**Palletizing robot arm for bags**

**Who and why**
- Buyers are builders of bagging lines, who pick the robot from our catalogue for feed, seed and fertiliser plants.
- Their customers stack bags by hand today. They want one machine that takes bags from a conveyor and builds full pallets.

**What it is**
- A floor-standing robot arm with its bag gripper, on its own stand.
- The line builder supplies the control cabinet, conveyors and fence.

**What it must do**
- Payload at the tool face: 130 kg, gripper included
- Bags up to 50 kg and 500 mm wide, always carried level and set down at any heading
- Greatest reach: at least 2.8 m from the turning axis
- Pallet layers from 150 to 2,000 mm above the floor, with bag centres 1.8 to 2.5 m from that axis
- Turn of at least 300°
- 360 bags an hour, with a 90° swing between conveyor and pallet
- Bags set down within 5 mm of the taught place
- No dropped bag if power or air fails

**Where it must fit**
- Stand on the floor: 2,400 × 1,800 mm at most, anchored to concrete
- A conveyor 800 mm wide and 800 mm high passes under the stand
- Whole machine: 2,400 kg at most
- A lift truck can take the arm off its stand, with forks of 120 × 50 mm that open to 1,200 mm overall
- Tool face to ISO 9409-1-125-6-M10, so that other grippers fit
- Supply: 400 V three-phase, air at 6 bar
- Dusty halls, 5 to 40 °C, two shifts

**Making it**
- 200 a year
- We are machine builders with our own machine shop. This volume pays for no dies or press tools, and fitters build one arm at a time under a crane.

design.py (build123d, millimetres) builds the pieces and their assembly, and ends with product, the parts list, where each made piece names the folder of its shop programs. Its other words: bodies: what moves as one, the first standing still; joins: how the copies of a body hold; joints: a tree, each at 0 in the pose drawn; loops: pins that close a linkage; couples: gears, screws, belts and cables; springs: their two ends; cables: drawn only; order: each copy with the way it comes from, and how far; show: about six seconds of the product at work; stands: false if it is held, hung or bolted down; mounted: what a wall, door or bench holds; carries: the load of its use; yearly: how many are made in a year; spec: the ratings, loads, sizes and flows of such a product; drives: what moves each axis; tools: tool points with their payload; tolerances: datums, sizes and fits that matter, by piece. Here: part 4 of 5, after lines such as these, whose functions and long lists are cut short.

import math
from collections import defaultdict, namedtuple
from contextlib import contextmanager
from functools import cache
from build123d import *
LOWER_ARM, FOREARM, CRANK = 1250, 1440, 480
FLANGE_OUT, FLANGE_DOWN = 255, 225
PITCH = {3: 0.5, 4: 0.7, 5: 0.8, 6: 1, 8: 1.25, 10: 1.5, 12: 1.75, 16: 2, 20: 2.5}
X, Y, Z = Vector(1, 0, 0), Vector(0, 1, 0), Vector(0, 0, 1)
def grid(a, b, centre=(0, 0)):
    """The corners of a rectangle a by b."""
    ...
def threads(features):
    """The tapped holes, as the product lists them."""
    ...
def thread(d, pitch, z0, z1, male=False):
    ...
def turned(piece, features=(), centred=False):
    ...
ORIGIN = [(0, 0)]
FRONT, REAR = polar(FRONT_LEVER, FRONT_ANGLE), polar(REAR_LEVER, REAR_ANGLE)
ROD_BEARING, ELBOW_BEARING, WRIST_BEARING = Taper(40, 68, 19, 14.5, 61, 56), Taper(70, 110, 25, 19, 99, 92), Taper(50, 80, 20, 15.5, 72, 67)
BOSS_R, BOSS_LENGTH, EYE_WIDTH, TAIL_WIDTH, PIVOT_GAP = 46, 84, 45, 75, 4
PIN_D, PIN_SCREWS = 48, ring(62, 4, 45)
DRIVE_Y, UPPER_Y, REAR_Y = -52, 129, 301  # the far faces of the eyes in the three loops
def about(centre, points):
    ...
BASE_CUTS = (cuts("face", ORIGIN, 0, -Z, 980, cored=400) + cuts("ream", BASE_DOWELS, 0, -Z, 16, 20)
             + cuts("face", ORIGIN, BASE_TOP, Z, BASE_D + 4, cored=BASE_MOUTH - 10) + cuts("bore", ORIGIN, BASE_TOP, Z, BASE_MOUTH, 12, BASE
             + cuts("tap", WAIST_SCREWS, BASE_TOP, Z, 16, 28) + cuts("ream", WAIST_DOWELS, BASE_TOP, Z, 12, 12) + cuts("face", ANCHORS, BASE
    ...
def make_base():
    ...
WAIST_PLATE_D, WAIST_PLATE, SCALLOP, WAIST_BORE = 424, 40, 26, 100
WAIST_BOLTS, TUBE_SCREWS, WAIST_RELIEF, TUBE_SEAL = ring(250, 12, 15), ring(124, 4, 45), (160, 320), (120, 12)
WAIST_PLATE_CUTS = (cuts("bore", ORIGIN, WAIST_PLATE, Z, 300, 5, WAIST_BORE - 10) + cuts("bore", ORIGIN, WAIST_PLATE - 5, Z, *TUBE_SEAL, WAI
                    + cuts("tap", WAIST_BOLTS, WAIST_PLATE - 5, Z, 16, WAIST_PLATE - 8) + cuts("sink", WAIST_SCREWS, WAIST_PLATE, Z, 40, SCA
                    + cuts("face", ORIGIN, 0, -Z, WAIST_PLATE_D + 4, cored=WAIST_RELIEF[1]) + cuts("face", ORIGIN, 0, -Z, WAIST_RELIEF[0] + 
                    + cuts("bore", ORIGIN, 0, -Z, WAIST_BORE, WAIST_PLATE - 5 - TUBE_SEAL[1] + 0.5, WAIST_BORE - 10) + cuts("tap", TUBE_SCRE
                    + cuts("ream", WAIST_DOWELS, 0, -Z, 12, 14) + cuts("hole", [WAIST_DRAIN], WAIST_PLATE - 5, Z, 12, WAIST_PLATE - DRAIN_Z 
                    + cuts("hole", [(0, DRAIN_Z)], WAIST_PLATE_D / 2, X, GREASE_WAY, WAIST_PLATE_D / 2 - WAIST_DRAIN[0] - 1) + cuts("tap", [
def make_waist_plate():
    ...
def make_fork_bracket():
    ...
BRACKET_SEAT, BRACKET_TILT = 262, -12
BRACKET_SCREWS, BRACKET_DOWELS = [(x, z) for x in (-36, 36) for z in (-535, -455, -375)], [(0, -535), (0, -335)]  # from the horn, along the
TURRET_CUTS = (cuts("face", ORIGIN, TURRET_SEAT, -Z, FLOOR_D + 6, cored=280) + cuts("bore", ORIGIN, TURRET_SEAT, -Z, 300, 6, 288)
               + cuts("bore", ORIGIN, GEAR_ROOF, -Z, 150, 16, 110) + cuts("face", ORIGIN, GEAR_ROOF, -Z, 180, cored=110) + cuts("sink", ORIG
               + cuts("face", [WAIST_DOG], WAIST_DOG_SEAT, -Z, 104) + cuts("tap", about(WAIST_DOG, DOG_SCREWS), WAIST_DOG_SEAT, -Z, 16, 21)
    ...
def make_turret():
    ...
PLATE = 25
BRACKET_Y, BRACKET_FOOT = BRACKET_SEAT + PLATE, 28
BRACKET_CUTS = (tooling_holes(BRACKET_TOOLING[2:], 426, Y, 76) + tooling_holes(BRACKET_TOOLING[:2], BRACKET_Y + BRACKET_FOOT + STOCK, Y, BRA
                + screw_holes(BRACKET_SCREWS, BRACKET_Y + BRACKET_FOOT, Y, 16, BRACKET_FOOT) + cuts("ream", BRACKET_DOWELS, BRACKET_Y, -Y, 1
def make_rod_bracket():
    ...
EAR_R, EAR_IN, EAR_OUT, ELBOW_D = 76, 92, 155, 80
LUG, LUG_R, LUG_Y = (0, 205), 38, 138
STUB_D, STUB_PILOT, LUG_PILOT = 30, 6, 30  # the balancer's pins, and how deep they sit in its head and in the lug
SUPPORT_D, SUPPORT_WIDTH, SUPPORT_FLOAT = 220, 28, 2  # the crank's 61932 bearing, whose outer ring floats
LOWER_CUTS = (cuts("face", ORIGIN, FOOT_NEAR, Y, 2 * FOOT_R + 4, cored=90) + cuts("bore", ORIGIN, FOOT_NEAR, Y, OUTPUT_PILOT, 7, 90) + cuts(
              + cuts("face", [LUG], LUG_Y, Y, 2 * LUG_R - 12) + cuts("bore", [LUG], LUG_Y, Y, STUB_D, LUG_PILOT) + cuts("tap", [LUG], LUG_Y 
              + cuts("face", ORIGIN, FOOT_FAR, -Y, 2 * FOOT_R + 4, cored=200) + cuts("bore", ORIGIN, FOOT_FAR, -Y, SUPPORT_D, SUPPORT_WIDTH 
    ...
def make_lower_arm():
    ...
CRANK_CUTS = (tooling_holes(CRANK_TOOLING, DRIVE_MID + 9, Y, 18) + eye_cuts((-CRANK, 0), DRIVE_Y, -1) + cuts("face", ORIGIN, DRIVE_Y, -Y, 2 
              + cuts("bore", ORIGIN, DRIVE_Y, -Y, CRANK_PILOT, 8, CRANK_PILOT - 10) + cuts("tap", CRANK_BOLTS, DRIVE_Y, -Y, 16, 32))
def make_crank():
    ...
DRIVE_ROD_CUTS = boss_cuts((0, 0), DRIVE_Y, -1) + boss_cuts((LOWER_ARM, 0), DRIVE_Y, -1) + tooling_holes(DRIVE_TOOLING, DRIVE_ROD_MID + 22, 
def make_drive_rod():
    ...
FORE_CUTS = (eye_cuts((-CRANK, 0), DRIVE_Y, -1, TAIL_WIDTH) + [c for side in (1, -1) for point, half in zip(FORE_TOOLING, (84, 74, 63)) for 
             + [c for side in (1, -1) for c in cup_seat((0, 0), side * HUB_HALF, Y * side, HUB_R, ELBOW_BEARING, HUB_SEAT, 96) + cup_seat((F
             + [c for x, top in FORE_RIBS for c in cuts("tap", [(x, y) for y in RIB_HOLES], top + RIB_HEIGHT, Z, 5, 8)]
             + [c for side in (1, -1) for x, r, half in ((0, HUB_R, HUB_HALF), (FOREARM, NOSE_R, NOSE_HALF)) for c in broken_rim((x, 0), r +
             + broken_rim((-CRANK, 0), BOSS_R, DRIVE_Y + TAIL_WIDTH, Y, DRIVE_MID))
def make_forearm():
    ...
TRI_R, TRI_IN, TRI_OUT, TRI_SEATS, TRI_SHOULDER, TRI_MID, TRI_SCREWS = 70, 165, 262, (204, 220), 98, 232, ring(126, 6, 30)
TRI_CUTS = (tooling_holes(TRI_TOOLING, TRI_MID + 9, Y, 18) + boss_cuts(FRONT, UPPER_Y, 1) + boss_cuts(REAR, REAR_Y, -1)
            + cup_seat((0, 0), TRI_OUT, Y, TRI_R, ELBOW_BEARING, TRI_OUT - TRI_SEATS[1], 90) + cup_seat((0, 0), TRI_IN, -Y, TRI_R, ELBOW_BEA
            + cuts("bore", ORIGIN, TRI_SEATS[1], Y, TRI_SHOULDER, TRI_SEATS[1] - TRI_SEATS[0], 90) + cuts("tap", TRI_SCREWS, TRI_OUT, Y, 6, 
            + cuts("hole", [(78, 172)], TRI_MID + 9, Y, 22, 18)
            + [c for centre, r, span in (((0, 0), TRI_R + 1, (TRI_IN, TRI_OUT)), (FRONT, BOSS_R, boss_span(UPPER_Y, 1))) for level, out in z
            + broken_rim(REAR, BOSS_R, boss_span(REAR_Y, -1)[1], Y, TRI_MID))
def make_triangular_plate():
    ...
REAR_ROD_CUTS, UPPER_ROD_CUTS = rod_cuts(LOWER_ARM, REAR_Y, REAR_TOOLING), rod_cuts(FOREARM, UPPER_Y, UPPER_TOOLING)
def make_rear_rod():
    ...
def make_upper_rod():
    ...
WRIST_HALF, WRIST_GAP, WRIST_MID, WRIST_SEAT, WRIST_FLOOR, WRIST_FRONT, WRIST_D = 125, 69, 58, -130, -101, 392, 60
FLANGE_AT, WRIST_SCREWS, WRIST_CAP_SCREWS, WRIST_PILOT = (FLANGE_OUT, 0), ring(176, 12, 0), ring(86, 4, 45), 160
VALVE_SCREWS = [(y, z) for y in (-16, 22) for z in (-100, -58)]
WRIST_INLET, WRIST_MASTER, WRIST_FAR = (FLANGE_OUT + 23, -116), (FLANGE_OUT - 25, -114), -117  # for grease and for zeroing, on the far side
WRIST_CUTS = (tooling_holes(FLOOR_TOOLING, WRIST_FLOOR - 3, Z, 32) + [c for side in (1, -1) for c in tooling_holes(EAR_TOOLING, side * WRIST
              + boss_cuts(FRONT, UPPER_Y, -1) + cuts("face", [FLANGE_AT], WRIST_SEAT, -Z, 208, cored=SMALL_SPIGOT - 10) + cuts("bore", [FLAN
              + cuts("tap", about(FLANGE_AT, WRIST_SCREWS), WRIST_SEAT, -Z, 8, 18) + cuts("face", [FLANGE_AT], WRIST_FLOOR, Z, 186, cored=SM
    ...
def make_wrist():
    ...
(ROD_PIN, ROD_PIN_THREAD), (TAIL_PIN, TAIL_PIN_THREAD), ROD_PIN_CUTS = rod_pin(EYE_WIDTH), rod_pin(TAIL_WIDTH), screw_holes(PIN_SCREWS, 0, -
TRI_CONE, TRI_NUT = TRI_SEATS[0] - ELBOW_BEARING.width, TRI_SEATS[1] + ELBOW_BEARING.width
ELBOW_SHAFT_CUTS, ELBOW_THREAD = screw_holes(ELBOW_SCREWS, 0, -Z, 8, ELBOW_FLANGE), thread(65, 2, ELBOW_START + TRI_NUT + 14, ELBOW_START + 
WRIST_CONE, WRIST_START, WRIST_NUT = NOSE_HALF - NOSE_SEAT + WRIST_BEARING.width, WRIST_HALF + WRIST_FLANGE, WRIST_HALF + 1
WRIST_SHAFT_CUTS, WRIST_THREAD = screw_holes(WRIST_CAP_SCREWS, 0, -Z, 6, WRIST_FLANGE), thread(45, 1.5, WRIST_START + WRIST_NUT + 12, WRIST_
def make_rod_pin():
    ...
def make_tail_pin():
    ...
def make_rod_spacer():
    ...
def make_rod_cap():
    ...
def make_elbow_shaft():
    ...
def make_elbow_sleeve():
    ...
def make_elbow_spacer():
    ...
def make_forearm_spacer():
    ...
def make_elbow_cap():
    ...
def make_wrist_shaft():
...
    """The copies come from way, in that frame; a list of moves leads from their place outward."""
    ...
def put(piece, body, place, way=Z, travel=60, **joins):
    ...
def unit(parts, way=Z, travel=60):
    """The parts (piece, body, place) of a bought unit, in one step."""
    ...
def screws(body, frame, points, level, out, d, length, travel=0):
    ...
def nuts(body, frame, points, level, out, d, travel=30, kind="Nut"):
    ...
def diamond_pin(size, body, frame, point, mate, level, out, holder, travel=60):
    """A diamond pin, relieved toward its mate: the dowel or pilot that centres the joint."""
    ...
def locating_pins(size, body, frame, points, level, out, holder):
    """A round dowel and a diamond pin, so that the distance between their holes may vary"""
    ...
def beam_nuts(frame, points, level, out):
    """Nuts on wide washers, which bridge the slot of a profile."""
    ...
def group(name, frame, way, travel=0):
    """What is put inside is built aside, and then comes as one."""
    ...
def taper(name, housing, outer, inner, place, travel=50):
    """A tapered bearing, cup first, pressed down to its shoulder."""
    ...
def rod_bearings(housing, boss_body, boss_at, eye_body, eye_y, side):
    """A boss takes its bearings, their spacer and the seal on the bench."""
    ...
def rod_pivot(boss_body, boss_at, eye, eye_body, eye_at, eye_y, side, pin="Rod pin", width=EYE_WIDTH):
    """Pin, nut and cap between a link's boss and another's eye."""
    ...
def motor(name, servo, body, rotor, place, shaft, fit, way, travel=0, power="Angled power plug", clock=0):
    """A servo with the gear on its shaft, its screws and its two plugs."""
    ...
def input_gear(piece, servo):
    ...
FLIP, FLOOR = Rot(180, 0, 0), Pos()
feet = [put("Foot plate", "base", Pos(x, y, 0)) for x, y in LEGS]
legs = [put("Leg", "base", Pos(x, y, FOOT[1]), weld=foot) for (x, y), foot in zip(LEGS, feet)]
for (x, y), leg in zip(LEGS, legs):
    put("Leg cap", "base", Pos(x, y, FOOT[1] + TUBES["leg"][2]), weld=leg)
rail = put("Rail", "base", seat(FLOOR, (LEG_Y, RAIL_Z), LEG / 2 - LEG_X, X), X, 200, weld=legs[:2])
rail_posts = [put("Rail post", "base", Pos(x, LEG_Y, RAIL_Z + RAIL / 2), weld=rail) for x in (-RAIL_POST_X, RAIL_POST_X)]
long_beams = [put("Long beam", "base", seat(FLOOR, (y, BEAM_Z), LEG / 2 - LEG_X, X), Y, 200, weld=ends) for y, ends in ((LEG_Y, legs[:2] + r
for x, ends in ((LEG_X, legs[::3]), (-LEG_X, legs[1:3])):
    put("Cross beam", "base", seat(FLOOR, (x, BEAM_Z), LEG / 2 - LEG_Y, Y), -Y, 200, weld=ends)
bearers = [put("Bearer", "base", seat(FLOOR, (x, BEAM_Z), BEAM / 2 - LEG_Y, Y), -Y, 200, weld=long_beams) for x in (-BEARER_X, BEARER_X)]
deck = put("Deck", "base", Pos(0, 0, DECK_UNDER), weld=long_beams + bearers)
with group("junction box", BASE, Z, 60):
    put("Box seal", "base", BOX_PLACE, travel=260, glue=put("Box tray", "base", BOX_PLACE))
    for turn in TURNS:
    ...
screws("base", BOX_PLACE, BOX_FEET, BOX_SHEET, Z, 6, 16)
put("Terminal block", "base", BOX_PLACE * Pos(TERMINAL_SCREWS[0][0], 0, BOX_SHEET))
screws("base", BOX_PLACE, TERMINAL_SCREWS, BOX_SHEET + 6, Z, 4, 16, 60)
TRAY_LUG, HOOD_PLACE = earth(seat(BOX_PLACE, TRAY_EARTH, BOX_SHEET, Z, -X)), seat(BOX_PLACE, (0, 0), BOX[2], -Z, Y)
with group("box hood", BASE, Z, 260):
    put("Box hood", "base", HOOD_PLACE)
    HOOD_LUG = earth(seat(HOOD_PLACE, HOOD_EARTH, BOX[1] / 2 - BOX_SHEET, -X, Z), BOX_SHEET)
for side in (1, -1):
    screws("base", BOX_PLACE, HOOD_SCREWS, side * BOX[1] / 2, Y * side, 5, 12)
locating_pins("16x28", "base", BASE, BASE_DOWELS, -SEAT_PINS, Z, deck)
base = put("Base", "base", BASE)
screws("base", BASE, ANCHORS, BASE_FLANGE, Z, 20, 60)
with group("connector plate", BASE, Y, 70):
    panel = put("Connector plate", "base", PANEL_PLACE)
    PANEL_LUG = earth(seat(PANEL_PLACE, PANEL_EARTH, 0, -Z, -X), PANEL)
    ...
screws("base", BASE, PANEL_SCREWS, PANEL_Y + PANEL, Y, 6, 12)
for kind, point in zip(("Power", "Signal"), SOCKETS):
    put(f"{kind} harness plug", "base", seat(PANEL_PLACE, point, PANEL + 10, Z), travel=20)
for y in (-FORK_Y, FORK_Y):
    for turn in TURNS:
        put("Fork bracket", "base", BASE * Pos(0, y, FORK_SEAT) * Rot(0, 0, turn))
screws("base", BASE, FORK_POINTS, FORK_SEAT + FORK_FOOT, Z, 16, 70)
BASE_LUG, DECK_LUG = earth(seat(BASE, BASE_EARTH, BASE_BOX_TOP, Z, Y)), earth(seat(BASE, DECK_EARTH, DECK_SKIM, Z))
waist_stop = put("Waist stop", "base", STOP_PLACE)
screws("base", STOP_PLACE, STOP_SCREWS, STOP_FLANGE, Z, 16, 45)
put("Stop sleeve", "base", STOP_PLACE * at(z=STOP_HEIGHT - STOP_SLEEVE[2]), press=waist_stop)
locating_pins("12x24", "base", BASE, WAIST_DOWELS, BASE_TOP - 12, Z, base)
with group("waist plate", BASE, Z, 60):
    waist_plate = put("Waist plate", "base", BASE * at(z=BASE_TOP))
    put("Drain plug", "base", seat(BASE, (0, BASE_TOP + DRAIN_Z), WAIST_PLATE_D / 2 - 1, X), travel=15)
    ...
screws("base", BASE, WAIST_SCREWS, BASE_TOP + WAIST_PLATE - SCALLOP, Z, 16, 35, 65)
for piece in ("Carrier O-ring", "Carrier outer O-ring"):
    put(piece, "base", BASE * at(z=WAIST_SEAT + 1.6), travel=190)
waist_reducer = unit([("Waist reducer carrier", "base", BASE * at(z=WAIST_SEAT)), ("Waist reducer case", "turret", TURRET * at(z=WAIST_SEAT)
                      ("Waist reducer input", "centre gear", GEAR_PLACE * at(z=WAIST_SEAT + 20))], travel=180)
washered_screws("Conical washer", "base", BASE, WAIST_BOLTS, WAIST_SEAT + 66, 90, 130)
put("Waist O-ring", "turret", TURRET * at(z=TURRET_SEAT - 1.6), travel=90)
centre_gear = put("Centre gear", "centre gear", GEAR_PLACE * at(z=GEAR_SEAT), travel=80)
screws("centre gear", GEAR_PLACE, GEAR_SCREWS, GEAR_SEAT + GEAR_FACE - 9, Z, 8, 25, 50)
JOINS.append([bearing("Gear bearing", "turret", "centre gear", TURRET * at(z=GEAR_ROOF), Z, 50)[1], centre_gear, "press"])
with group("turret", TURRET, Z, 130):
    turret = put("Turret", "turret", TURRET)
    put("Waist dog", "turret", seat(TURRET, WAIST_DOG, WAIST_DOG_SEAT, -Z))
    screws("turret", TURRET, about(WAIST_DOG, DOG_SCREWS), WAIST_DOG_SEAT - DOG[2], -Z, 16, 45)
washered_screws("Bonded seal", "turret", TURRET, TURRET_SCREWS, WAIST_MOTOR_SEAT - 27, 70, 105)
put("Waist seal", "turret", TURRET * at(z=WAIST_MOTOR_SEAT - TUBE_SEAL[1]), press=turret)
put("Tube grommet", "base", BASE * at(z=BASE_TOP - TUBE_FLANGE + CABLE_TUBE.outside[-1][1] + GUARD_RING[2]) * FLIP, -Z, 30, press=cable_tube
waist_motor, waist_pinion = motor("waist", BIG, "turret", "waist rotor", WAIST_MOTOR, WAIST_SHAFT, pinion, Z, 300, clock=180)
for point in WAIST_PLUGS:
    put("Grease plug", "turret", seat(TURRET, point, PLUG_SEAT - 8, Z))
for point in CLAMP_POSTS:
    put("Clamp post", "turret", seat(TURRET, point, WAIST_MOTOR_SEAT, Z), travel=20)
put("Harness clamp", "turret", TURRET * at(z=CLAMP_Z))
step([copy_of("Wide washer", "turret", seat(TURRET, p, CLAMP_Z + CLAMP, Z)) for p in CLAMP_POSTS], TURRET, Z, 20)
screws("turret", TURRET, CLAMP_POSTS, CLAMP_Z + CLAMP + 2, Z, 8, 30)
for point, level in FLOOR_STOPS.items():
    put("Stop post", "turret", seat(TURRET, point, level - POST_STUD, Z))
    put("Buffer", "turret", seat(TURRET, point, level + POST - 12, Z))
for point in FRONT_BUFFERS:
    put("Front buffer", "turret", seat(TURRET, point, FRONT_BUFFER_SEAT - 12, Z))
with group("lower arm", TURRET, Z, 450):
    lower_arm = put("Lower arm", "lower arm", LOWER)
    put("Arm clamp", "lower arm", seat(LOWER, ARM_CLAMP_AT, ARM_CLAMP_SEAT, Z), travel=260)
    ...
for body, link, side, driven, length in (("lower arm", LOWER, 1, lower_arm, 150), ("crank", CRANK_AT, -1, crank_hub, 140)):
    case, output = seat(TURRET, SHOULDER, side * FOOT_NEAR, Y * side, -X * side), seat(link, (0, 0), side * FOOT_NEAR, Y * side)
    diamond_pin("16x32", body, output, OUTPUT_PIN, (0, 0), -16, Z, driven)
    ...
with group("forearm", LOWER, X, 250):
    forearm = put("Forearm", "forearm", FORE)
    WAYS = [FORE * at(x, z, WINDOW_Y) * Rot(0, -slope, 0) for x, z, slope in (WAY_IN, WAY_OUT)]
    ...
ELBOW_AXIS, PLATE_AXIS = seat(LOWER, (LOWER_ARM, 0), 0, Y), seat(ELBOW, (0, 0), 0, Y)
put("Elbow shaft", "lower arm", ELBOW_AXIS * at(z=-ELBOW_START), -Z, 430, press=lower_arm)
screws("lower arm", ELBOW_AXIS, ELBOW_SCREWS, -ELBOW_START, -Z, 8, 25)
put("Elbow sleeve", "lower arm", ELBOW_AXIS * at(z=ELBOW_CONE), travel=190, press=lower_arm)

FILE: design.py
with group("triangular plate", ELBOW, Y, 110):
    triangle = put("Triangular plate", "triangle", ELBOW)
    taper("Elbow bearing", triangle, "triangle", "lower arm", PLATE_AXIS * at(z=TRI_CONE))
    put("Elbow seal", "triangle", PLATE_AXIS * at(z=TRI_IN), -Z, 20, press=triangle)
    put("Elbow spacer", "lower arm", PLATE_AXIS * at(z=TRI_SEATS[0]))
    taper("Elbow bearing", triangle, "triangle", "lower arm", PLATE_AXIS * at(z=TRI_NUT) * FLIP)
    rod_bearings(triangle, "triangle", ELBOW * at(*REAR), "rear rod", REAR_Y, -1)
    rod_bearings(triangle, "triangle", ELBOW * at(*FRONT), "upper rod", UPPER_Y, 1)
put("Elbow locknut", "lower arm", ELBOW_AXIS * at(z=TRI_NUT), travel=20)
put("Elbow cap", "triangle", PLATE_AXIS * at(z=TRI_OUT + 8) * FLIP, -Z, 20)
screws("triangle", PLATE_AXIS, TRI_SCREWS, TRI_OUT + 8, Z, 6, 20)
with group("drive rod", DRIVE_ROD, -Y, 60):
    drive_rod = put("Drive rod", "drive rod", DRIVE_ROD)
    for x, body in ((0, "crank"), (LOWER_ARM, "forearm")):
        rod_bearings(drive_rod, "drive rod", DRIVE_ROD * at(x), body, DRIVE_Y, -1)
rod_pivot("drive rod", DRIVE_ROD, crank, "crank", CRANK_AT * at(-CRANK), DRIVE_Y, -1)
rod_pivot("drive rod", DRIVE_ROD * at(LOWER_ARM), forearm, "forearm", FORE * at(-CRANK), DRIVE_Y, -1, "Tail pin", TAIL_WIDTH)

# Balancer, between its plate and cheek, and the rod bracket that is bolted over them
with group("balancer", TURRET, -X, 500):
    with group("spring can", CAN, Z, 10):
        head = put("Balancer head", "can", CAN * at(z=CAN_FRONT))
        put("Bush", "can", CAN * at(z=CAN_FRONT + WIPER[1] + 2), -Z, 35, press=head)
        put("Wiper", "can", CAN * at(z=CAN_FRONT), -Z, 15, press=head)
        put("Spring rod", "spring rod", EYE * at(z=ROD_END + COLLAR - ROD_STUD), -Z, 500)
        put("Stop collar", "spring rod", EYE * at(z=ROD_END - ROD_STUD), -Z, 35)
        put("Balancer spring", "can", CAN * at(z=CAN_SEAT), travel=495)
        put("Spring plate", "spring rod", EYE * at(z=BALANCER_ROD - SPRING_PILOT))
        nuts("spring rod", EYE, ORIGIN, BALANCER_ROD + SPRING_DISC, Z, 20, 35, "Nyloc")
        with group("balancer cover", CAN, Z, 320):
            put("Balancer dome", "can", CAN * at(z=CAN_END + DOME) * FLIP, weld=put("Balancer tube", "can", CAN * at(z=CAN_START)), way=-Z)
        for cut in CAN_CUTS:
            step([copy_of("Screw M6x12", "can", CAN * Plane(cut.at + Z * CAN_START, z_dir=cut.out).location)], CAN, cut.out, 20)
        put("Rod end", "spring rod", EYE, -Z, 35)
    for piece, side, face in (("Balancer plate", 1, BRACKET_SEAT), ("Balancer cheek", -1, CHEEK_Y)):
        with group(piece.lower(), TURRET, Y * side, 30):
            put("Bush", "turret", seat(TURRET, TRUNNION, face, Y * side), press=put(piece, "turret", seat(TURRET, (0, 0), face + PLATE * (side > 0), -Y)))
        stub = seat(TURRET, TRUNNION, face + side * (PLATE + 6), -Y * side)
        put("Stub pin", "can", stub, -Z, 45)
        screws("can", stub, ORIGIN, 0, -Z, 16, 55)
        if side > 0:
            put("Balancer drum", "turret", seat(TURRET, DRUM_AT, CHEEK_Y, Y), -Z, 230)
        screws("turret", TURRET, about(DRUM_AT, DRUM_SCREWS), face + side * PLATE, Y * side, 12, 45)
locating_pins("16x60", "turret", BRACKET, BRACKET_DOWELS, BRACKET_SEAT - 18, Y, turret)
with group("rod bracket", BRACKET, Y, 60):
    rod_bearings(put("Rod bracket", "turret", BRACKET), "turret", BRACKET, "rear rod", REAR_Y, 1)
screws("turret", BRACKET, BRACKET_SCREWS, BRACKET_Y + BRACKET_FOOT, Y, 16, 80)
LUG_STUB = seat(LOWER, LUG, LUG_Y + LUG_OUT, -Y)
put("Lug pin", "lower arm", LUG_STUB, -Z, 65)
screws("lower arm", LUG_STUB, ORIGIN, 0, -Z, 16, 80)
rear_rod = put("Rear rod", "rear rod", REAR_ROD, Z, 120)
rod_pivot("turret", BRACKET, rear_rod, "rear rod", REAR_ROD, REAR_Y, 1)
rod_pivot("triangle", ELBOW * at(*REAR), rear_rod, "rear rod", REAR_ROD * at(LOWER_ARM), REAR_Y, -1)

# Wrist and axis 4
FLANGE = WRIST * at(FLANGE_OUT)
WRIST_MOTOR = seat(FLANGE, (0, 0), WRIST_FLOOR, Z, -Y)
with group("wrist", WRIST, -Z, 220):
    wrist = put("Wrist", "wrist", WRIST)
    rod_bearings(wrist, "wrist", WRIST * at(*FRONT), "upper rod", UPPER_Y, -1)
    put("Drain plug", "wrist", seat(WRIST, WRIST_INLET, WRIST_FAR + 1, -Y), travel=15)
    with group("wrist reducer", WRIST, -Z, 30):
        wrist_reducer = unit([("Wrist reducer case", "wrist", FLANGE * at(z=WRIST_SEAT - FLANGE_CASE)), ("Wrist reducer carrier", "gripper", GRIPPER * at(z=FLANGE_THICK - 4))])
        put("Drain plug", "wrist", FLANGE * at(z=WRIST_SEAT - FLANGE_CASE) * Plane(FLANGE_OUTLET.at, z_dir=FLANGE_OUTLET.out).location * at(z=-1), travel=15)
        put("Wrist O-ring", "wrist", FLANGE * at(z=WRIST_SEAT + 5 - 1.2))
    screws("wrist", FLANGE, WRIST_SCREWS, WRIST_SEAT - FLANGE_CASE + 25, -Z, 8, 65)
    wrist_motor, wrist_gear = motor("wrist", SMALL, "wrist", "wrist rotor", WRIST_MOTOR, WRIST_MOTOR, input_gear("Wrist input gear", SMALL), [Z * 150, X * 260], power="Wrist power plug")
    put("Tool flange", "gripper", GRIPPER, -Z, 20)
    screws("gripper", GRIPPER, FLANGE_SCREWS, 9, -Z, 8, 25, 40)
WRIST_AXIS = seat(WRIST, (0, 0), 0, Y)
put("Wrist shaft", "wrist", WRIST_AXIS * at(z=-WRIST_START), -Z, 280, press=wrist)
screws("wrist", WRIST_AXIS, WRIST_CAP_SCREWS, -WRIST_START, -Z, 6, 20)
put("Wrist sleeve", "wrist", WRIST_AXIS * at(z=WRIST_CONE), travel=90, press=wrist)
put("Wrist locknut", "wrist", WRIST_AXIS * at(z=WRIST_NUT), travel=20)
put("Wrist cap", "wrist", WRIST_AXIS * at(z=WRIST_HALF + 24) * FLIP, -Z, 20)
screws("wrist", WRIST_AXIS, WRIST_CAP_SCREWS, WRIST_HALF + 18, Z, 6, 30, 40)
upper_rod = put("Upper rod", "upper rod", UPPER_ROD, Z, 120)
rod_pivot("triangle", ELBOW * at(*FRONT), upper_rod, "upper rod", UPPER_ROD, UPPER_Y, 1)
rod_pivot("wrist", WRIST * at(*FRONT), upper_rod, "upper rod", UPPER_ROD * at(FOREARM), UPPER_Y, -1)
VALVES = seat(WRIST, (0, 0), WRIST_FRONT, X)
put("Valve bracket", "wrist", VALVES)
screws("wrist", VALVES, VALVE_SCREWS, VALVE_PLATE, Z, 6, 16)
put("Valve block", "wrist", seat(VALVES, VALVE_AT, VALVE_PLATE, Z))
screws("wrist", VALVES, VALVE_FEET, VALVE_PLATE + MANIFOLD, Z, 5, 30)

# Gripper: its head goes on the flange, and the rest is built aside and hung from the head
diamond_pin("10x32", "gripper", GRIPPER, HEAD_DOWELS[0], (0, 0), 10, -Z, "Tool flange-1", 30)
coupler = put("Coupler", "gripper", GRIPPER * at(z=-COUPLER_THICK), -Z, 30)
put("Dowel 10x24", "gripper", seat(GRIPPER, HEAD_DOWELS[1], 0, -Z), travel=30, press=coupler)
put("Gripper head", "gripper", seat(GRIPPER, (0, 0), -COUPLER_THICK, -Z, Y))
step([copy_of("Heavy washer", "gripper", seat(GRIPPER, p, HEAD_UNDER, -Z)) for p in TOOL_SCREWS], GRIPPER, -Z, 20)  # they clamp the sheet round each hole
screws("gripper", GRIPPER, TOOL_SCREWS, HEAD_UNDER - WASHERS["Heavy washer"][2], -Z, 10, 45)
SIGNAL_PLACE = seat(GRIPPER, (HEAD_BOX_SCREWS[0][0], -COUPLER_THICK - 45), -GRIP_HEAD.width / 2, -Y)
put("Signal box", "gripper", SIGNAL_PLACE)
screws("gripper", SIGNAL_PLACE, SIGNAL_BOX_SCREWS, SIGNAL_BOX[2] - 6, Z, 4, 35, 45)
POSTS, UNDER = grid(2 * BEAM_X, 2 * POST_Y), BEAM_BOTTOM - GRIP_PLATE
JAWS = {name: GRIPPER * Rot(0, 0, turn) * Pos(0, JAW_Y, JAW_Z) for name, turn in zip(("rear", "front"), TURNS)}
JAW_TILT = math.degrees(math.atan2(JAW_REACH.Y, JAW_REACH.X))
RAMS = {name: jaw * at(z=LEVER) * Rot(JAW_TILT - 90, 0, 0) for name, jaw in JAWS.items()}
BARRELS = {name: ram * Rot(0, 0, 180 - turn) for (name, ram), turn in zip(RAMS.items(), TURNS)}  # the ports of both face the valves
PAD_PLACE, jaw_cylinders = seat(GRIPPER, (0, PAD_TOP - PAD[2] / 2), -PAD[0] / 2, X), {}
with group("gripper", GRIPPER, -Z, 200):
    put("Centre plate", "gripper", GRIPPER * at(z=UNDER))
    for turn in TURNS:
        put("Clevis", "gripper", GRIPPER * Rot(0, 0, turn) * Pos(0, CLEVIS[0], BEAM_BOTTOM))
    screws("gripper", GRIPPER, [p for c in CLEVISES for p in about(c, CLEVIS_SCREWS)], UNDER, -Z, 8, 20)
    pad_cylinder = unit([("Pad cylinder", "gripper", GRIPPER * at(z=BEAM_BOTTOM)), ("Pad piston", "pad", GRIPPER * at(z=PAD_TOP))], travel=310)
    screws("gripper", GRIPPER, CYLINDER_SCREWS, UNDER, -Z, 8, 25)
    for point in GUIDES:
        put("Linear bush", "gripper", seat(GRIPPER, point, BEAM_BOTTOM - 34, Z))
        screws("gripper", GRIPPER, about(point, BUSH_SCREWS), BEAM_BOTTOM + 8, Z, 5, 20)
    for x in (-BEAM_X, BEAM_X):
        beam = put("Gripper beam", "gripper", seat(GRIPPER, (x, BEAM_TOP - PROFILE), -BEAM_HALF, Y), -Y)
        for side in (1, -1):
            put("Beam cap", "gripper", seat(GRIPPER, (x, BEAM_TOP - PROFILE), side * BEAM_HALF, Y * side), travel=20, press=beam)
    for point in POSTS:
        put("Gripper post", "gripper", seat(GRIPPER, point, BEAM_TOP, Z))
    screws("gripper", GRIPPER, POSTS, UNDER, -Z, 8, 110)
    for point in GUIDES:
        put("Guide rod", "pad", seat(GRIPPER, point, PAD_TOP, Z), -Z, 350)
    with group("pad", GRIPPER, -Z, 150):
        pad_body = put("Pad body", "pad", PAD_PLACE)
        for level, out in ((0, -Z), (PAD[0], Z)):
            put("Pad end", "pad", seat(PAD_PLACE, (0, 0), level, out))
            screws("pad", PAD_PLACE, PAD_PORTS, level + 2 * out.Z, out, 5, 12)
    screws("pad", GRIPPER, ORIGIN + GUIDES, PAD_TOP - PAD_WALL, -Z, 10, 25, 90)
    put("Pad foam", "pad", GRIPPER * at(z=PAD_TOP - PAD[2] - FOAM), -Z, glue=pad_body)
    for name, jaw in JAWS.items():
        body, ram, across = f"{name} jaw", RAMS[name], lambda x: seat(jaw, (0, 0), x, X)
        with group(body, jaw, Y, 330):
            shaft = put("Jaw shaft", body, across(-SHAFT_HALF))
            for side in (1, -1):
                lever = put("Jaw lever", body, across(side * LEVER_X - LEVER_THICK / 2), Z * side, 260)
                put("Spring pin", body, seat(jaw, (side * LEVER_X, 0), -22.5, Y), press=[shaft, lever])
                if side > 0:
                    jaw_cylinders[name] = unit([("Jaw cylinder", f"{name} cylinder", BARRELS[name]), ("Jaw piston", f"{name} piston", ram * at(z=-JAW_REACH.length))], X * (-1 if name == "front" else 1), 90)
                block = seat(jaw, (0, 0), side * BEAM_X, X * side, Y * side)
                unit([("Pillow block", "gripper", block), ("Pillow block ring", body, block)], travel=150)
                put("Set screw M6x6", body, seat(block, (0, 16), SHAFT_D / 2 + 6, Y), travel=10)
                arm = put("Jaw arm", body, across(side * ARM_X - ARM_THICK / 2), Z * side)
                put("Spring pin", body, seat(jaw, (side * ARM_X, 0), -22.5, Y), -Z, press=[shaft, arm])
        put("Tie plate", "gripper", jaw * at(z=BLOCK_HEIGHT), Y, 150)
        screws("gripper", jaw, grid(2 * BEAM_X, BLOCK_SCREWS), BLOCK_HEIGHT - 10, -Z, 8, 110)
        beam_nuts(jaw, grid(2 * BEAM_X, BLOCK_SCREWS), BEAM_TOP - JAW_Z, Z)
        pin = seat(jaw, (CLEVIS[0] - JAW_Y, CLEVIS[1] - JAW_Z), -23, X, -Z)
        put("Clevis clip", "gripper", pin * at(z=CLEVIS_PIN.outside[1][1]), -X, 30, snap=put("Clevis pin", "gripper", pin, -Z, 50))
        tines = [(x, BAR_OUT) for x in TINE_X]
        with group(f"{name} rake", jaw, -Z, 150):
            put("Jaw bar", body, jaw * Pos(0, BAR_OUT, -BAR_DOWN[1] - BAR / 2))
            step([copy_of("Tine", body, seat(jaw, p, TINE_TOP, Z, -Y)) for p in tines], jaw, -Z, 150)
            nuts(body, jaw, tines, -BAR_DOWN[0] - BAR / 2 - NUT[12][1], Z, 12, 60)
            put("Jaw bar", body, jaw * Pos(0, BAR_OUT, -BAR_DOWN[0] - BAR / 2))
            nuts(body, jaw, tines, -BAR_DOWN[0] + BAR / 2, Z, 12, kind="Nyloc")
        screws(body, jaw, [(side * ARM_X, -z) for side in (1, -1) for z in BAR_DOWN], ARM_FACE + 30, Y, 8, 50)
    put("Sensor post", "gripper", seat(GRIPPER, (-SENSOR_Y, SENSOR_TOP - SENSOR_POST[0] / 2), SENSOR_X, X, Z))
    bolts = [(-SENSOR_Y, BEAM_TOP - z) for z in (20, 60)]
    screws("gripper", GRIPPER, bolts, SENSOR_X + SENSOR_POST[2], X, 8, 90)
    beam_nuts(GRIPPER, bolts, SENSOR_X - PROFILE, -X)
screws("gripper", GRIPPER, POSTS, -COUPLER_THICK, Z, 8, 25)
SENSOR_PLACE = seat(GRIPPER, (0, 0), -SENSOR_Y - SENSOR_POST[1] / 2, -Y)
put("Sensor strip", "gripper", SENSOR_PLACE, travel=30)
put("Sensor arm", "gripper", SENSOR_PLACE * at(z=4), travel=30)
screws("gripper", SENSOR_PLACE, SENSOR_ROOT + SENSOR_BOLTS, 6, Z, 6, 16)
nuts("gripper", SENSOR_PLACE, SENSOR_BOLTS, 0, -Z, 6)
put("Photo sensor", "gripper", seat(SENSOR_PLACE, (SENSOR_SCREWS[0][0] + 12, SENSOR_SCREWS[0][1] - 15), 4, -Z))
screws("gripper", SENSOR_PLACE, SENSOR_SCREWS, 6, Z, 4, 10)

if __name__ == "__main__":
    assembly = Compound(children=[
        *[place * make_foot_plate() for place in PLACES["Foot plate"]],  # Foot plate
        *[place * make_leg() for place in PLACES["Leg"]],  # Leg
        *[place * make_leg_cap() for place in PLACES["Leg cap"]],  # Leg cap
        *[place * make_rail() for place in PLACES["Rail"]],  # Rail
        *[place * make_rail_post() for place in PLACES["Rail post"]],  # Rail post
        *[place * make_long_beam() for place in PLACES["Long beam"]],  # Long beam
        *[place * make_cross_beam() for place in PLACES["Cross beam"]],  # Cross beam
        *[place * make_bearer() for place in PLACES["Bearer"]],  # Bearer
        *[place * make_deck() for place in PLACES["Deck"]],  # Deck
        *[place * make_box_tray() for place in PLACES["Box tray"]],  # Box tray
        *[place * make_box_hood() for place in PLACES["Box hood"]],  # Box hood
        *[place * make_box_bar() for place in PLACES["Box bar"]],  # Box bar
        *[place * make_base() for place in PLACES["Base"]],  # Base
        *[place * make_connector_plate() for place in PLACES["Connector plate"]],  # Connector plate
        *[place * make_button_guard() for place in PLACES["Button guard"]],  # Button guard
        *[place * make_brake_board() for place in PLACES["Brake board"]],  # Brake board
        *[place * make_fork_bracket() for place in PLACES["Fork bracket"]],  # Fork bracket
        *[place * make_waist_stop() for place in PLACES["Waist stop"]],  # Waist stop
        *[place * make_waist_dog() for place in PLACES["Waist dog"]],  # Waist dog
        *[place * make_waist_plate() for place in PLACES["Waist plate"]],  # Waist plate
        *[place * make_cable_tube() for place in PLACES["Cable tube"]],  # Cable tube
        *[place * make_centre_gear() for place in PLACES["Centre gear"]],  # Centre gear
        *[place * make_waist_pinion() for place in PLACES["Waist pinion"]],  # Waist pinion
        *[place * make_pinion_washer() for place in PLACES["Pinion washer"]],  # Pinion washer
        *[place * make_turret() for place in PLACES["Turret"]],  # Turret
        *[place * make_stop_post() for place in PLACES["Stop post"]],  # Stop post
        *[place * make_motor_adapter() for place in PLACES["Motor adapter"]],  # Motor adapter
        *[place * make_lower_arm() for place in PLACES["Lower arm"]],  # Lower arm
        *[place * make_crank() for place in PLACES["Crank"]],  # Crank
        *[place * make_crank_hub() for place in PLACES["Crank hub"]],  # Crank hub
        *[place * make_drive_rod() for place in PLACES["Drive rod"]],  # Drive rod
        *[place * make_forearm() for place in PLACES["Forearm"]],  # Forearm
        *[place * make_elbow_shaft() for place in PLACES["Elbow shaft"]],  # Elbow shaft
        *[place * make_elbow_sleeve() for place in PLACES["Elbow sleeve"]],  # Elbow sleeve
        *[place * make_elbow_spacer() for place in PLACES["Elbow spacer"]],  # Elbow spacer
        *[place * make_forearm_spacer() for place in PLACES["Forearm spacer"]],  # Forearm spacer
        *[place * make_elbow_cap() for place in PLACES["Elbow cap"]],  # Elbow cap
        *[place * make_triangular_plate() for place in PLACES["Triangular plate"]],  # Triangular plate
        *[place * make_rod_bracket() for place in PLACES["Rod bracket"]],  # Rod bracket
        *[place * make_rear_rod() for place in PLACES["Rear rod"]],  # Rear rod
        *[place * make_upper_rod() for place in PLACES["Upper rod"]],  # Upper rod
        *[place * make_rod_pin() for place in PLACES["Rod pin"]],  # Rod pin
        *[place * make_tail_pin() for place in PLACES["Tail pin"]],  # Tail pin
        *[place * make_rod_spacer() for place in PLACES["Rod spacer"]],  # Rod spacer
        *[place * make_rod_cap() for place in PLACES["Rod cap"]],  # Rod cap
        *[place * make_balancer_head() for place in PLACES["Balancer head"]],  # Balancer head
        *[place * make_balancer_tube() for place in PLACES["Balancer tube"]],  # Balancer tube
        *[place * make_balancer_dome() for place in PLACES["Balancer dome"]],  # Balancer dome
        *[place * make_balancer_spring() for place in PLACES["Balancer spring"]],  # Balancer spring
        *[place * make_spring_plate() for place in PLACES["Spring plate"]],  # Spring plate
        *[place * make_spring_rod() for place in PLACES["Spring rod"]],  # Spring rod
        *[place * make_stop_collar() for place in PLACES["Stop collar"]],  # Stop collar
        *[place * make_stub_pin() for place in PLACES["Stub pin"]],  # Stub pin
        *[place * make_lug_pin() for place in PLACES["Lug pin"]],  # Lug pin
        *[place * make_balancer_drum() for place in PLACES["Balancer drum"]],  # Balancer drum
        *[place * make_balancer_plate() for place in PLACES["Balancer plate"]],  # Balancer plate
        *[place * make_balancer_cheek() for place in PLACES["Balancer cheek"]],  # Balancer cheek
        *[place * make_wrist() for place in PLACES["Wrist"]],  # Wrist
        *[place * make_wrist_shaft() for place in PLACES["Wrist shaft"]],  # Wrist shaft
        *[place * make_wrist_sleeve() for place in PLACES["Wrist sleeve"]],  # Wrist sleeve
        *[place * make_wrist_spacer() for place in PLACES["Wrist spacer"]],  # Wrist spacer
        *[place * make_wrist_cap() for place in PLACES["Wrist cap"]],  # Wrist cap
        *[place * make_tool_flange() for place in PLACES["Tool flange"]],  # Tool flange
        *[place * make_valve_bracket() for place in PLACES["Valve bracket"]],  # Valve bracket
        *[place * make_coupler() for place in PLACES["Coupler"]],  # Coupler
        *[place * make_gripper_head() for place in PLACES["Gripper head"]],  # Gripper head
        *[place * make_gripper_post() for place in PLACES["Gripper post"]],  # Gripper post
        *[place * make_gripper_beam() for place in PLACES["Gripper beam"]],  # Gripper beam
        *[place * make_centre_plate() for place in PLACES["Centre plate"]],  # Centre plate
        *[place * make_tie_plate() for place in PLACES["Tie plate"]],  # Tie plate
        *[place * make_jaw_shaft() for place in PLACES["Jaw shaft"]],  # Jaw shaft
        *[place * make_jaw_arm() for place in PLACES["Jaw arm"]],  # Jaw arm
        *[place * make_jaw_lever() for place in PLACES["Jaw lever"]],  # Jaw lever
        *[place * make_jaw_bar() for place in PLACES["Jaw bar"]],  # Jaw bar
        *[place * make_tine() for place in PLACES["Tine"]],  # Tine
        *[place * make_guide_rod() for place in PLACES["Guide rod"]],  # Guide rod
        *[place * make_pad_body() for place in PLACES["Pad body"]],  # Pad body
        *[place * make_pad_end() for place in PLACES["Pad end"]],  # Pad end
        *[place * make_pad_foam() for place in PLACES["Pad foam"]],  # Pad foam
        *[place * make_sensor_post() for place in PLACES["Sensor post"]],  # Sensor post
        *[place * make_sensor_strip() for place in PLACES["Sensor strip"]],  # Sensor strip
        *[place * make_sensor_arm() for place in PLACES["Sensor arm"]],  # Sensor arm
        *[place * make_motor_case(BIG) for place in PLACES["Main motor"]],  # Main motor
        *[place * make_motor_rotor(BIG) for place in PLACES["Main motor rotor"]],  # Main motor rotor
        *[place * make_motor_case(SMALL) for place in PLACES["Wrist motor"]],  # Wrist motor
        *[place * make_motor_rotor(SMALL) for place in PLACES["Wrist motor rotor"]],  # Wrist motor rotor
        *[place * make_key(BIG_SHAFT) for place in PLACES["Main motor key"]],  # Main motor key
        *[place * make_key(SMALL_SHAFT) for place in PLACES["Wrist motor key"]],  # Wrist motor key
        *[place * make_motor_plug(BIG.sockets[0], False) for place in PLACES["Straight power plug"]],  # Straight power plug
        *[place * make_motor_plug(BIG.sockets[0], True) for place in PLACES["Angled power plug"]],  # Angled power plug
        *[place * make_motor_plug(SMALL.sockets[0], True) for place in PLACES["Wrist power plug"]],  # Wrist power plug
        *[place * make_motor_plug(BIG.sockets[1], True) for place in PLACES["Encoder plug"]],  # Encoder plug
        *[place * make_waist_carrier() for place in PLACES["Waist reducer carrier"]],  # Waist reducer carrier
        *[place * make_waist_case() for place in PLACES["Waist reducer case"]],  # Waist reducer case
        *[place * make_waist_input() for place in PLACES["Waist reducer input"]],  # Waist reducer input
        *[place * make_shoulder_case() for place in PLACES["Shoulder reducer case"]],  # Shoulder reducer case
        *[place * make_shoulder_carrier() for place in PLACES["Shoulder reducer carrier"]],  # Shoulder reducer carrier
        *[place * make_input_gear(BIG, 56) for place in PLACES["Shoulder input gear"]],  # Shoulder input gear
        *[place * make_flange_case() for place in PLACES["Wrist reducer case"]],  # Wrist reducer case
        *[place * make_flange_carrier() for place in PLACES["Wrist reducer carrier"]],  # Wrist reducer carrier
        *[place * make_input_gear(SMALL, 36) for place in PLACES["Wrist input gear"]],  # Wrist input gear
        *[place * make_race(ROD_BEARING, True) for place in PLACES["Rod bearing outer ring"]],  # Rod bearing outer ring
        *[place * make_race(ROD_BEARING, False) for place in PLACES["Rod bearing inner ring"]],  # Rod bearing inner ring
        *[place * make_race(ELBOW_BEARING, True) for place in PLACES["Elbow bearing outer ring"]],  # Elbow bearing outer ring
        *[place * make_race(ELBOW_BEARING, False) for place in PLACES["Elbow bearing inner ring"]],  # Elbow bearing inner ring
        *[place * make_race(WRIST_BEARING, True) for place in PLACES["Wrist bearing outer ring"]],  # Wrist bearing outer ring
        *[place * make_race(WRIST_BEARING, False) for place in PLACES["Wrist bearing inner ring"]],  # Wrist bearing inner ring
        *[place * make_ball_race(120, 150, 16, True) for place in PLACES["Gear bearing outer ring"]],  # Gear bearing outer ring
        *[place * make_ball_race(120, 150, 16, False) for place in PLACES["Gear bearing inner ring"]],  # Gear bearing inner ring
        *[place * make_ball_race(160, SUPPORT_D, SUPPORT_WIDTH, True) for place in PLACES["Crank bearing outer ring"]],  # Crank bearing outer ring
        *[place * make_ball_race(160, SUPPORT_D, SUPPORT_WIDTH, False) for place in PLACES["Crank bearing inner ring"]],  # Crank bearing inner ring
        *[place * make_ring(PIN_D, ROD_BEARING.outside, 10) for place in PLACES["Rod seal"]],  # Rod seal
        *[place * make_ring(ELBOW_D, ELBOW_BEARING.outside, 10) for place in PLACES["Elbow seal"]],  # Elbow seal
        *[place * make_ring(WRIST_D, WRIST_BEARING.outside, 8) for place in PLACES["Wrist seal"]],  # Wrist seal
        *[place * make_ring(WAIST_BORE - 2.5, *TUBE_SEAL) for place in PLACES["Waist seal"]],  # Waist seal
        *[place * make_ring(STUB_D - 0.5, *WIPER) for place in PLACES["Wiper"]],  # Wiper
        *[place * make_box_seal() for place in PLACES["Box seal"]],  # Box seal
        *[place * make_o_ring(120, 3) for place in PLACES["Main motor O-ring"]],  # Main motor O-ring
        *[place * make_o_ring(114, 3) for place in PLACES["Wrist motor O-ring"]],  # Wrist motor O-ring
        *[place * make_o_ring(416, 4) for place in PLACES["Waist O-ring"]],  # Waist O-ring
        *[place * make_o_ring(200, 4) for place in PLACES["Carrier O-ring"]],  # Carrier O-ring
        *[place * make_o_ring(276, 4) for place in PLACES["Carrier outer O-ring"]],  # Carrier outer O-ring
        *[place * make_o_ring(160, 3) for place in PLACES["Output O-ring"]],  # Output O-ring
        *[place * make_o_ring(222, 3) for place in PLACES["Output outer O-ring"]],  # Output outer O-ring
        *[place * make_o_ring(236, 3) for place in PLACES["Adapter O-ring"]],  # Adapter O-ring
        *[place * make_o_ring(142, 3) for place in PLACES["Wrist O-ring"]],  # Wrist O-ring
        *[place * make_locknut(35, 52, 8) for place in PLACES["Rod locknut"]],  # Rod locknut

        *[place * make_locknut(65, 85, 12) for place in PLACES["Elbow locknut"]],  # Elbow locknut
        *[place * make_locknut(45, 65, 10) for place in PLACES["Wrist locknut"]],  # Wrist locknut
        *[place * make_ring(STUB_D, BUSH_D, BUSH_LENGTH) for place in PLACES["Bush"]],  # Bush
        *[place * make_rod_end() for place in PLACES["Rod end"]],  # Rod end
        *[place * make_plug("buffer") for place in PLACES["Buffer"]],  # Buffer
        *[place * make_plug("front buffer") for place in PLACES["Front buffer"]],  # Front buffer
        *[place * make_plug("buffer") for place in PLACES["Arm buffer"]],  # Arm buffer
        *[place * make_ring(0.97 * STOP_SLEEVE[0], *STOP_SLEEVE[1:]) for place in PLACES["Stop sleeve"]],  # Stop sleeve
        *[place * make_ring(*WASHERS["Bonded seal"]) for place in PLACES["Bonded seal"]],  # Bonded seal
        *[place * make_ring(*WASHERS["Conical washer"]) for place in PLACES["Conical washer"]],  # Conical washer
        *[place * make_ring(8.4, 24, 2) for place in PLACES["Wide washer"]],  # Wide washer
        *[place * make_ring(*WASHERS["Heavy washer"]) for place in PLACES["Heavy washer"]],  # Heavy washer
        *[place * make_spring_pin(CROSS_PIN, 45) for place in PLACES["Spring pin"]],  # Spring pin
        *[place * turned(CLEVIS_PIN) for place in PLACES["Clevis pin"]],  # Clevis pin
        *[place * make_e_clip(9, 18.5, 1.1) for place in PLACES["Clevis clip"]],  # Clevis clip
        *[place * make_tube_grommet() for place in PLACES["Tube grommet"]],  # Tube grommet
        *[place * make_arm_grommet() for place in PLACES["Arm grommet"]],  # Arm grommet
        *[place * make_harness_clamp() for place in PLACES["Harness clamp"]],  # Harness clamp
        *[place * make_clamp_post() for place in PLACES["Clamp post"]],  # Clamp post
        *[place * make_arm_clamp() for place in PLACES["Arm clamp"]],  # Arm clamp
        *[place * make_earth_lug() for place in PLACES["Earth lug"]],  # Earth lug
        *[place * make_light_pipe() for place in PLACES["Light pipe"]],  # Light pipe
        *[place * make_plug("grease") for place in PLACES["Grease plug"]],  # Grease plug
        *[place * make_set_screw(10, 8) for place in PLACES["Drain plug"]],  # Drain plug
        *[place * make_plug("gland") for place in PLACES["Gland"]],  # Gland
        *[place * make_ring(GLAND_D, 41, 5) for place in PLACES["Gland nut"]],  # Gland nut
        *[place * make_block(TERMINALS, TERMINAL_CUTS) for place in PLACES["Terminal block"]],  # Terminal block
        *[place * make_socket() for place in PLACES["Power socket"]],  # Power socket
        *[place * make_harness_plug() for place in PLACES["Power harness plug"]],  # Power harness plug
        *[place * make_socket() for place in PLACES["Signal socket"]],  # Signal socket
        *[place * make_harness_plug() for place in PLACES["Signal harness plug"]],  # Signal harness plug
        *[place * make_air_inlet() for place in PLACES["Air inlet"]],  # Air inlet
        *[place * make_ring(AIR_INLET_D, 27, 5) for place in PLACES["Air inlet nut"]],  # Air inlet nut
        *[place * make_button() for place in PLACES["Brake button"]],  # Brake button
        *[place * make_ring(BUTTON_D, 17, 3) for place in PLACES["Button nut"]],  # Button nut
        *[place * make_spacer() for place in PLACES["Board spacer"]],  # Board spacer
        *[place * make_valve_block() for place in PLACES["Valve block"]],  # Valve block
        *[place * make_block(SIGNAL_BOX, SIGNAL_BOX_CUTS) for place in PLACES["Signal box"]],  # Signal box
        *[place * make_block(SENSOR, SENSOR_CUTS) for place in PLACES["Photo sensor"]],  # Photo sensor
        *[place * make_pad_cylinder() for place in PLACES["Pad cylinder"]],  # Pad cylinder
        *[place * make_pad_piston() for place in PLACES["Pad piston"]],  # Pad piston
        *[place * make_jaw_cylinder() for place in PLACES["Jaw cylinder"]],  # Jaw cylinder
        *[place * make_jaw_piston() for place in PLACES["Jaw piston"]],  # Jaw piston
        *[place * make_clevis() for place in PLACES["Clevis"]],  # Clevis
        *[place * make_linear_bush() for place in PLACES["Linear bush"]],  # Linear bush
        *[place * make_pillow_block() for place in PLACES["Pillow block"]],  # Pillow block
        *[place * make_pillow_ring() for place in PLACES["Pillow block ring"]],  # Pillow block ring
        *[place * make_end_cap() for place in PLACES["Beam cap"]],  # Beam cap
        *[place * make_set_screw(6, 6) for place in PLACES["Set screw M6x6"]],  # Set screw M6x6
        *[place * make_dowel(10, 24) for place in PLACES["Dowel 10x24"]],  # Dowel 10x24
        *[place * make_dowel(12, 24) for place in PLACES["Dowel 12x24"]],  # Dowel 12x24
        *[place * make_dowel(16, 28) for place in PLACES["Dowel 16x28"]],  # Dowel 16x28
        *[place * make_dowel(16, 32) for place in PLACES["Dowel 16x32"]],  # Dowel 16x32
        *[place * make_dowel(16, 60) for place in PLACES["Dowel 16x60"]],  # Dowel 16x60
        *[place * make_diamond_pin(10, 32, 10) for place in PLACES["Diamond pin 10x32"]],  # Diamond pin 10x32
        *[place * make_diamond_pin(12, 24, 12) for place in PLACES["Diamond pin 12x24"]],  # Diamond pin 12x24
        *[place * make_diamond_pin(16, 28, SEAT_PINS) for place in PLACES["Diamond pin 16x28"]],  # Diamond pin 16x28
        *[place * make_diamond_pin(16, 32, 16) for place in PLACES["Diamond pin 16x32"]],  # Diamond pin 16x32
        *[place * make_diamond_pin(16, 60, 18) for place in PLACES["Diamond pin 16x60"]],  # Diamond pin 16x60
        *[place * make_nut(6) for place in PLACES["Nut M6"]],  # Nut M6
        *[place * make_nut(8) for place in PLACES["Nut M8"]],  # Nut M8
        *[place * make_nut(12) for place in PLACES["Nut M12"]],  # Nut M12
        *[place * make_nyloc(12) for place in PLACES["Nyloc M12"]],  # Nyloc M12
        *[place * make_nyloc(20) for place in PLACES["Nyloc M20"]],  # Nyloc M20
        *[place * make_screw(3, 10) for place in PLACES["Screw M3x10"]],  # Screw M3x10
        *[place * make_screw(4, 8) for place in PLACES["Screw M4x8"]],  # Screw M4x8
        *[place * make_screw(4, 10) for place in PLACES["Screw M4x10"]],  # Screw M4x10
        *[place * make_screw(4, 16) for place in PLACES["Screw M4x16"]],  # Screw M4x16
        *[place * make_screw(4, 35) for place in PLACES["Screw M4x35"]],  # Screw M4x35
        *[place * make_screw(5, 12) for place in PLACES["Screw M5x12"]],  # Screw M5x12
        *[place * make_screw(5, 16) for place in PLACES["Screw M5x16"]],  # Screw M5x16
        *[place * make_screw(5, 20) for place in PLACES["Screw M5x20"]],  # Screw M5x20
        *[place * make_screw(5, 30) for place in PLACES["Screw M5x30"]],  # Screw M5x30
        *[place * make_screw(6, 12) for place in PLACES["Screw M6x12"]],  # Screw M6x12
        *[place * make_screw(6, 16) for place in PLACES["Screw M6x16"]],  # Screw M6x16
        *[place * make_screw(6, 20) for place in PLACES["Screw M6x20"]],  # Screw M6x20
        *[place * make_screw(6, 30) for place in PLACES["Screw M6x30"]],  # Screw M6x30
        *[place * make_screw(6, 45) for place in PLACES["Screw M6x45"]],  # Screw M6x45
        *[place * make_screw(8, 20) for place in PLACES["Screw M8x20"]],  # Screw M8x20
        *[place * make_screw(8, 25) for place in PLACES["Screw M8x25"]],  # Screw M8x25
        *[place * make_screw(8, 30) for place in PLACES["Screw M8x30"]],  # Screw M8x30
        *[place * make_screw(8, 50) for place in PLACES["Screw M8x50"]],  # Screw M8x50
        *[place * make_screw(8, 65) for place in PLACES["Screw M8x65"]],  # Screw M8x65
        *[place * make_screw(8, 90) for place in PLACES["Screw M8x90"]],  # Screw M8x90
        *[place * make_screw(8, 110) for place in PLACES["Screw M8x110"]],  # Screw M8x110
        *[place * make_screw(10, 25) for place in PLACES["Screw M10x25"]],  # Screw M10x25
        *[place * make_screw(10, 45) for place in PLACES["Screw M10x45"]],  # Screw M10x45
        *[place * make_screw(12, 35) for place in PLACES["Screw M12x35"]],  # Screw M12x35
        *[place * make_screw(12, 40) for place in PLACES["Screw M12x40"]],  # Screw M12x40
        *[place * make_screw(12, 45) for place in PLACES["Screw M12x45"]],  # Screw M12x45
        *[place * make_screw(16, 35) for place in PLACES["Screw M16x35"]],  # Screw M16x35
        *[place * make_screw(16, 45) for place in PLACES["Screw M16x45"]],  # Screw M16x45
        *[place * make_screw(16, 55) for place in PLACES["Screw M16x55"]],  # Screw M16x55
        *[place * make_screw(16, 70) for place in PLACES["Screw M16x70"]],  # Screw M16x70
        *[place * make_screw(16, 80) for place in PLACES["Screw M16x80"]],  # Screw M16x80
        *[place * make_screw(16, 90) for place in PLACES["Screw M16x90"]],  # Screw M16x90
        *[place * make_screw(16, 130) for place in PLACES["Screw M16x130"]],  # Screw M16x130
        *[place * make_screw(16, 140) for place in PLACES["Screw M16x140"]],  # Screw M16x140
        *[place * make_screw(16, 150) for place in PLACES["Screw M16x150"]],  # Screw M16x150
        *[place * make_screw(20, 60) for place in PLACES["Screw M20x60"]],  # Screw M20x60
    ])

# ---------------------------------------------------------------- Pieces
IRON, DUCTILE, MILD, SHEET, CARBON, TOUGH = "cast iron", "ductile iron", "mild steel S235", "steel DC01", "steel C45", "alloy steel 42CrMo4"
ALLOY, PROFILED, SHEET_ALLOY, CAST_ALLOY = "aluminium 6061-T6", "aluminium 6063-T6", "aluminium 5052-H32", "aluminium A356"  # the foundry delivers its castings heat-treated
RED, YELLOW, GREY, WHITE, BLACK = "#d23420 paint", "#e0a818 paint", "#b9c4cc paint", "#d8dadd paint", "black plastic"
STEEL, BLACKED, ZINC, BRIGHT, DULL, URETHANE = "steel", "blackened steel", "zinc steel", "aluminium", "#7d7e78 aluminium", "#a82c1c plastic"
MAIN_SERVO = "AC servo motor, 180 frame, 400 V 5.5 kW, 35 N m at 1500 rpm, 3000 rpm at most, with 24 V brake and battery-free absolute encoder"
WRIST_SERVO = "AC servo motor, 130 frame, 400 V 1.3 kW, 8.3 N m at 1500 rpm, 3000 rpm at most, with 24 V brake and battery-free absolute encoder"
WAIST_REDUCER, SHOULDER_REDUCER, WRIST_REDUCER = "hollow cycloidal reducer of RV-320C class, 35.61:1", "cycloidal reducer of RV-500N class, 159:1", "cycloidal reducer of RV-80N class, 81:1"
PAD_RAM = "compact pneumatic cylinder ISO 21287, 63 x 200, with long rod, throttle fittings and two reed switches"
JAW_RAM = "round pneumatic cylinder with front trunnion and rod eye, 63 x 100, with two reed switches and throttle fittings, the closing port's with pilot-operated check valve and vent button"
POWER_POLES, SIGNAL_POLES = "shell 36, 500 V 46 A on 10 poles and 23 A on 10", "shell 36, 52 poles, 13 A"


def made(name, material, finish, tapped=()):
    return {"folder": name.lower().replace(" ", "_"), "material": material, "finish": finish, "threads": list(tapped)}


def bought(name, finish, grams, tapped=()):
    return {"bought": name, "finish": finish, "grams": grams, "threads": list(tapped)}


def rubber(name):
    return {"bought": name, "material": "rubber NBR", "finish": "black rubber"}


def seal(size):
    return rubber(f"radial shaft seal {size}")


MADE = {
    "Foot plate": (MILD, GREY),
    "Leg": (MILD, GREY),
    "Leg cap": (MILD, GREY),
    "Rail": (MILD, GREY),
    "Rail post": (MILD, GREY),
    "Long beam": (MILD, GREY),
    "Cross beam": (MILD, GREY),
    "Bearer": (MILD, GREY),
    "Deck": (MILD, GREY, threads(DECK_CUTS)),
    "Box tray": (SHEET, WHITE, threads(BOX_TRAY_CUTS)),
    "Box hood": (SHEET, WHITE),
    "Box bar": (ALLOY, BRIGHT, threads(BOX_BAR_CUTS)),
    "Base": (IRON, RED, threads(BASE_CUTS)),
    "Connector plate": (MILD, RED, threads(PANEL_CUTS)),
    "Button guard": (ALLOY, BRIGHT),
    "Brake board": ("FR4", "green plastic"),
    "Fork bracket": (DUCTILE, YELLOW),
    "Waist stop": (CARBON, RED),
    "Waist dog": (CARBON, RED),
    "Waist plate": (IRON, RED, threads(WAIST_PLATE_CUTS)),
    "Cable tube": (CARBON, BLACKED),
    "Centre gear": (TOUGH, STEEL),
    "Waist pinion": (TOUGH, STEEL),
    "Pinion washer": (CARBON, STEEL),
    "Turret": (IRON, RED, threads(TURRET_CUTS)),
    "Stop post": (CARBON, RED, POST_THREAD + threads(STOP_POST_CUTS)),
    "Motor adapter": (IRON, RED, threads(ADAPTER_CUTS)),
    "Lower arm": (CAST_ALLOY, RED, threads(LOWER_CUTS)),
    "Crank": (DUCTILE, RED, threads(CRANK_CUTS)),
    "Crank hub": (TOUGH, RED, threads(CRANK_HUB_CUTS)),
    "Drive rod": (DUCTILE, RED, threads(DRIVE_ROD_CUTS)),
    "Forearm": (CAST_ALLOY, RED, threads(FORE_CUTS)),
    "Elbow shaft": (TOUGH, RED, ELBOW_THREAD),
    "Elbow sleeve": (CARBON, STEEL),
    "Elbow spacer": (CARBON, STEEL),
    "Forearm spacer": (CARBON, STEEL),
    "Elbow cap": (CARBON, RED),
    "Triangular plate": (DUCTILE, RED, threads(TRI_CUTS)),
    "Rod bracket": (DUCTILE, RED, threads(BRACKET_CUTS)),
    "Rear rod": (CAST_ALLOY, RED, threads(REAR_ROD_CUTS)),
    "Upper rod": (CAST_ALLOY, RED, threads(UPPER_ROD_CUTS)),
    "Rod pin": (TOUGH, RED, ROD_PIN_THREAD),
    "Tail pin": (TOUGH, RED, TAIL_PIN_THREAD),
    "Rod spacer": (CARBON, STEEL),
    "Rod cap": (CARBON, RED),
    "Balancer head": (IRON, RED, threads(CAN_HEAD_CUTS)),
    "Balancer tube": (MILD, RED),
    "Balancer dome": (SHEET, RED),
    "Balancer spring": ("spring steel", BLACKED),
    "Spring plate": (CARBON, STEEL),
    "Spring rod": (TOUGH, "chrome", SPRING_ROD_THREADS),
    "Stop collar": (CARBON, RED, STUD_THREAD + threads(STOP_COLLAR_CUTS)),
    "Stub pin": (TOUGH, RED),
    "Lug pin": (TOUGH, RED),
    "Balancer drum": (CARBON, RED, threads(DRUM_CUTS)),
    "Balancer plate": (MILD, RED),
    "Balancer cheek": (MILD, RED),
    "Wrist": (CAST_ALLOY, RED, threads(WRIST_CUTS)),
    "Wrist shaft": (TOUGH, RED, WRIST_THREAD),
    "Wrist sleeve": (CARBON, STEEL),
    "Wrist spacer": (CARBON, STEEL),
    "Wrist cap": (CARBON, RED),
    "Tool flange": (CARBON, BLACKED, threads(TOOL_FLANGE_CUTS)),
    "Valve bracket": (MILD, "black paint", threads(VALVE_BRACKET_CUTS)),
    "Coupler": (ALLOY, BRIGHT),
    "Gripper head": (SHEET_ALLOY, BRIGHT, threads(GRIP_HEAD_CUTS)),
    "Gripper post": (PROFILED, DULL, threads(GRIP_POST_CUTS)),
    "Gripper beam": (PROFILED, DULL),
    "Centre plate": (ALLOY, DULL, threads(CENTRE_CUTS)),
    "Tie plate": (ALLOY, DULL),
    "Jaw shaft": (CARBON, ZINC),
    "Jaw arm": (ALLOY, DULL),
    "Jaw lever": (MILD, ZINC),
    "Jaw bar": (ALLOY, BRIGHT, threads(JAW_BAR_CUTS)),
    "Tine": ("stainless steel 304", "stainless steel", thread(TINE_D, PITCH[TINE_D], 0, -TINE_THREAD, True)),

    "Guide rod": ("hardened shaft steel", STEEL, threads(GUIDE_ROD_CUTS)),
    "Pad body": (PROFILED, BRIGHT, threads(PAD_CUTS)),
    "Pad end": (SHEET_ALLOY, DULL),
    "Pad foam": ("foam", "black rubber"),
    "Sensor post": (ALLOY, DULL, threads(SENSOR_POST_CUTS)),
    "Sensor strip": (MILD, ZINC),
    "Sensor arm": (SHEET, ZINC),
    "Harness clamp": ("acetal (POM)", BLACK),
}
BOUGHT = {
    "Main motor": bought(MAIN_SERVO, BLACK, 16500, socket_threads(BIG)),
    "Main motor rotor": bought(MAIN_SERVO, STEEL, 6500, threads(motor_shaft_cuts(BIG))),
    "Wrist motor": bought(WRIST_SERVO, BLACK, 6300, socket_threads(SMALL)),
    "Wrist motor rotor": bought(WRIST_SERVO, STEEL, 2300, threads(motor_shaft_cuts(SMALL))),
    "Main motor key": bought("parallel key DIN 6885 A 10x8x36", STEEL, 21),
    "Wrist motor key": bought("parallel key DIN 6885 A 6x6x29", STEEL, 8),
    "Straight power plug": bought("keyed round motor plug, straight, 3 poles and earth 630 V 46 A, 2 for the brake", BLACK, 190, thread(BIG.sockets[0], 1, -12, 0)),
    "Angled power plug": bought("keyed round motor plug, angled, 3 poles and earth 630 V 46 A, 2 for the brake", BLACK, 220, thread(BIG.sockets[0], 1, -12, 0)),
    "Wrist power plug": bought("keyed round motor plug, angled, 3 poles and earth 630 V 23 A, 2 for the brake", BLACK, 130, thread(SMALL.sockets[0], 1, -12, 0)),
    "Encoder plug": bought("keyed round signal plug, angled, 10 poles, screened", BLACK, 120, thread(BIG.sockets[1], 1, -12, 0)),
    "Waist reducer carrier": bought(WAIST_REDUCER, STEEL, 30000),
    "Waist reducer case": bought(WAIST_REDUCER, RED, 45000, threads(WAIST_CASE_CUTS)),
    "Waist reducer input": bought(WAIST_REDUCER, STEEL, 4500, threads(WAIST_INPUT_CUTS)),
    "Shoulder reducer case": bought(SHOULDER_REDUCER, RED, 20000, threads(SHOULDER_CASE_CUTS)),
    "Shoulder reducer carrier": bought(SHOULDER_REDUCER, RED, 36000),
    "Shoulder input gear": bought(SHOULDER_REDUCER, STEEL, 1000),
    "Wrist reducer case": bought(WRIST_REDUCER, RED, 4600, threads([FLANGE_OUTLET])),
    "Wrist reducer carrier": bought(WRIST_REDUCER, STEEL, 4400, threads(FLANGE_CARRIER_CUTS)),
    "Wrist input gear": bought(WRIST_REDUCER, STEEL, 300),
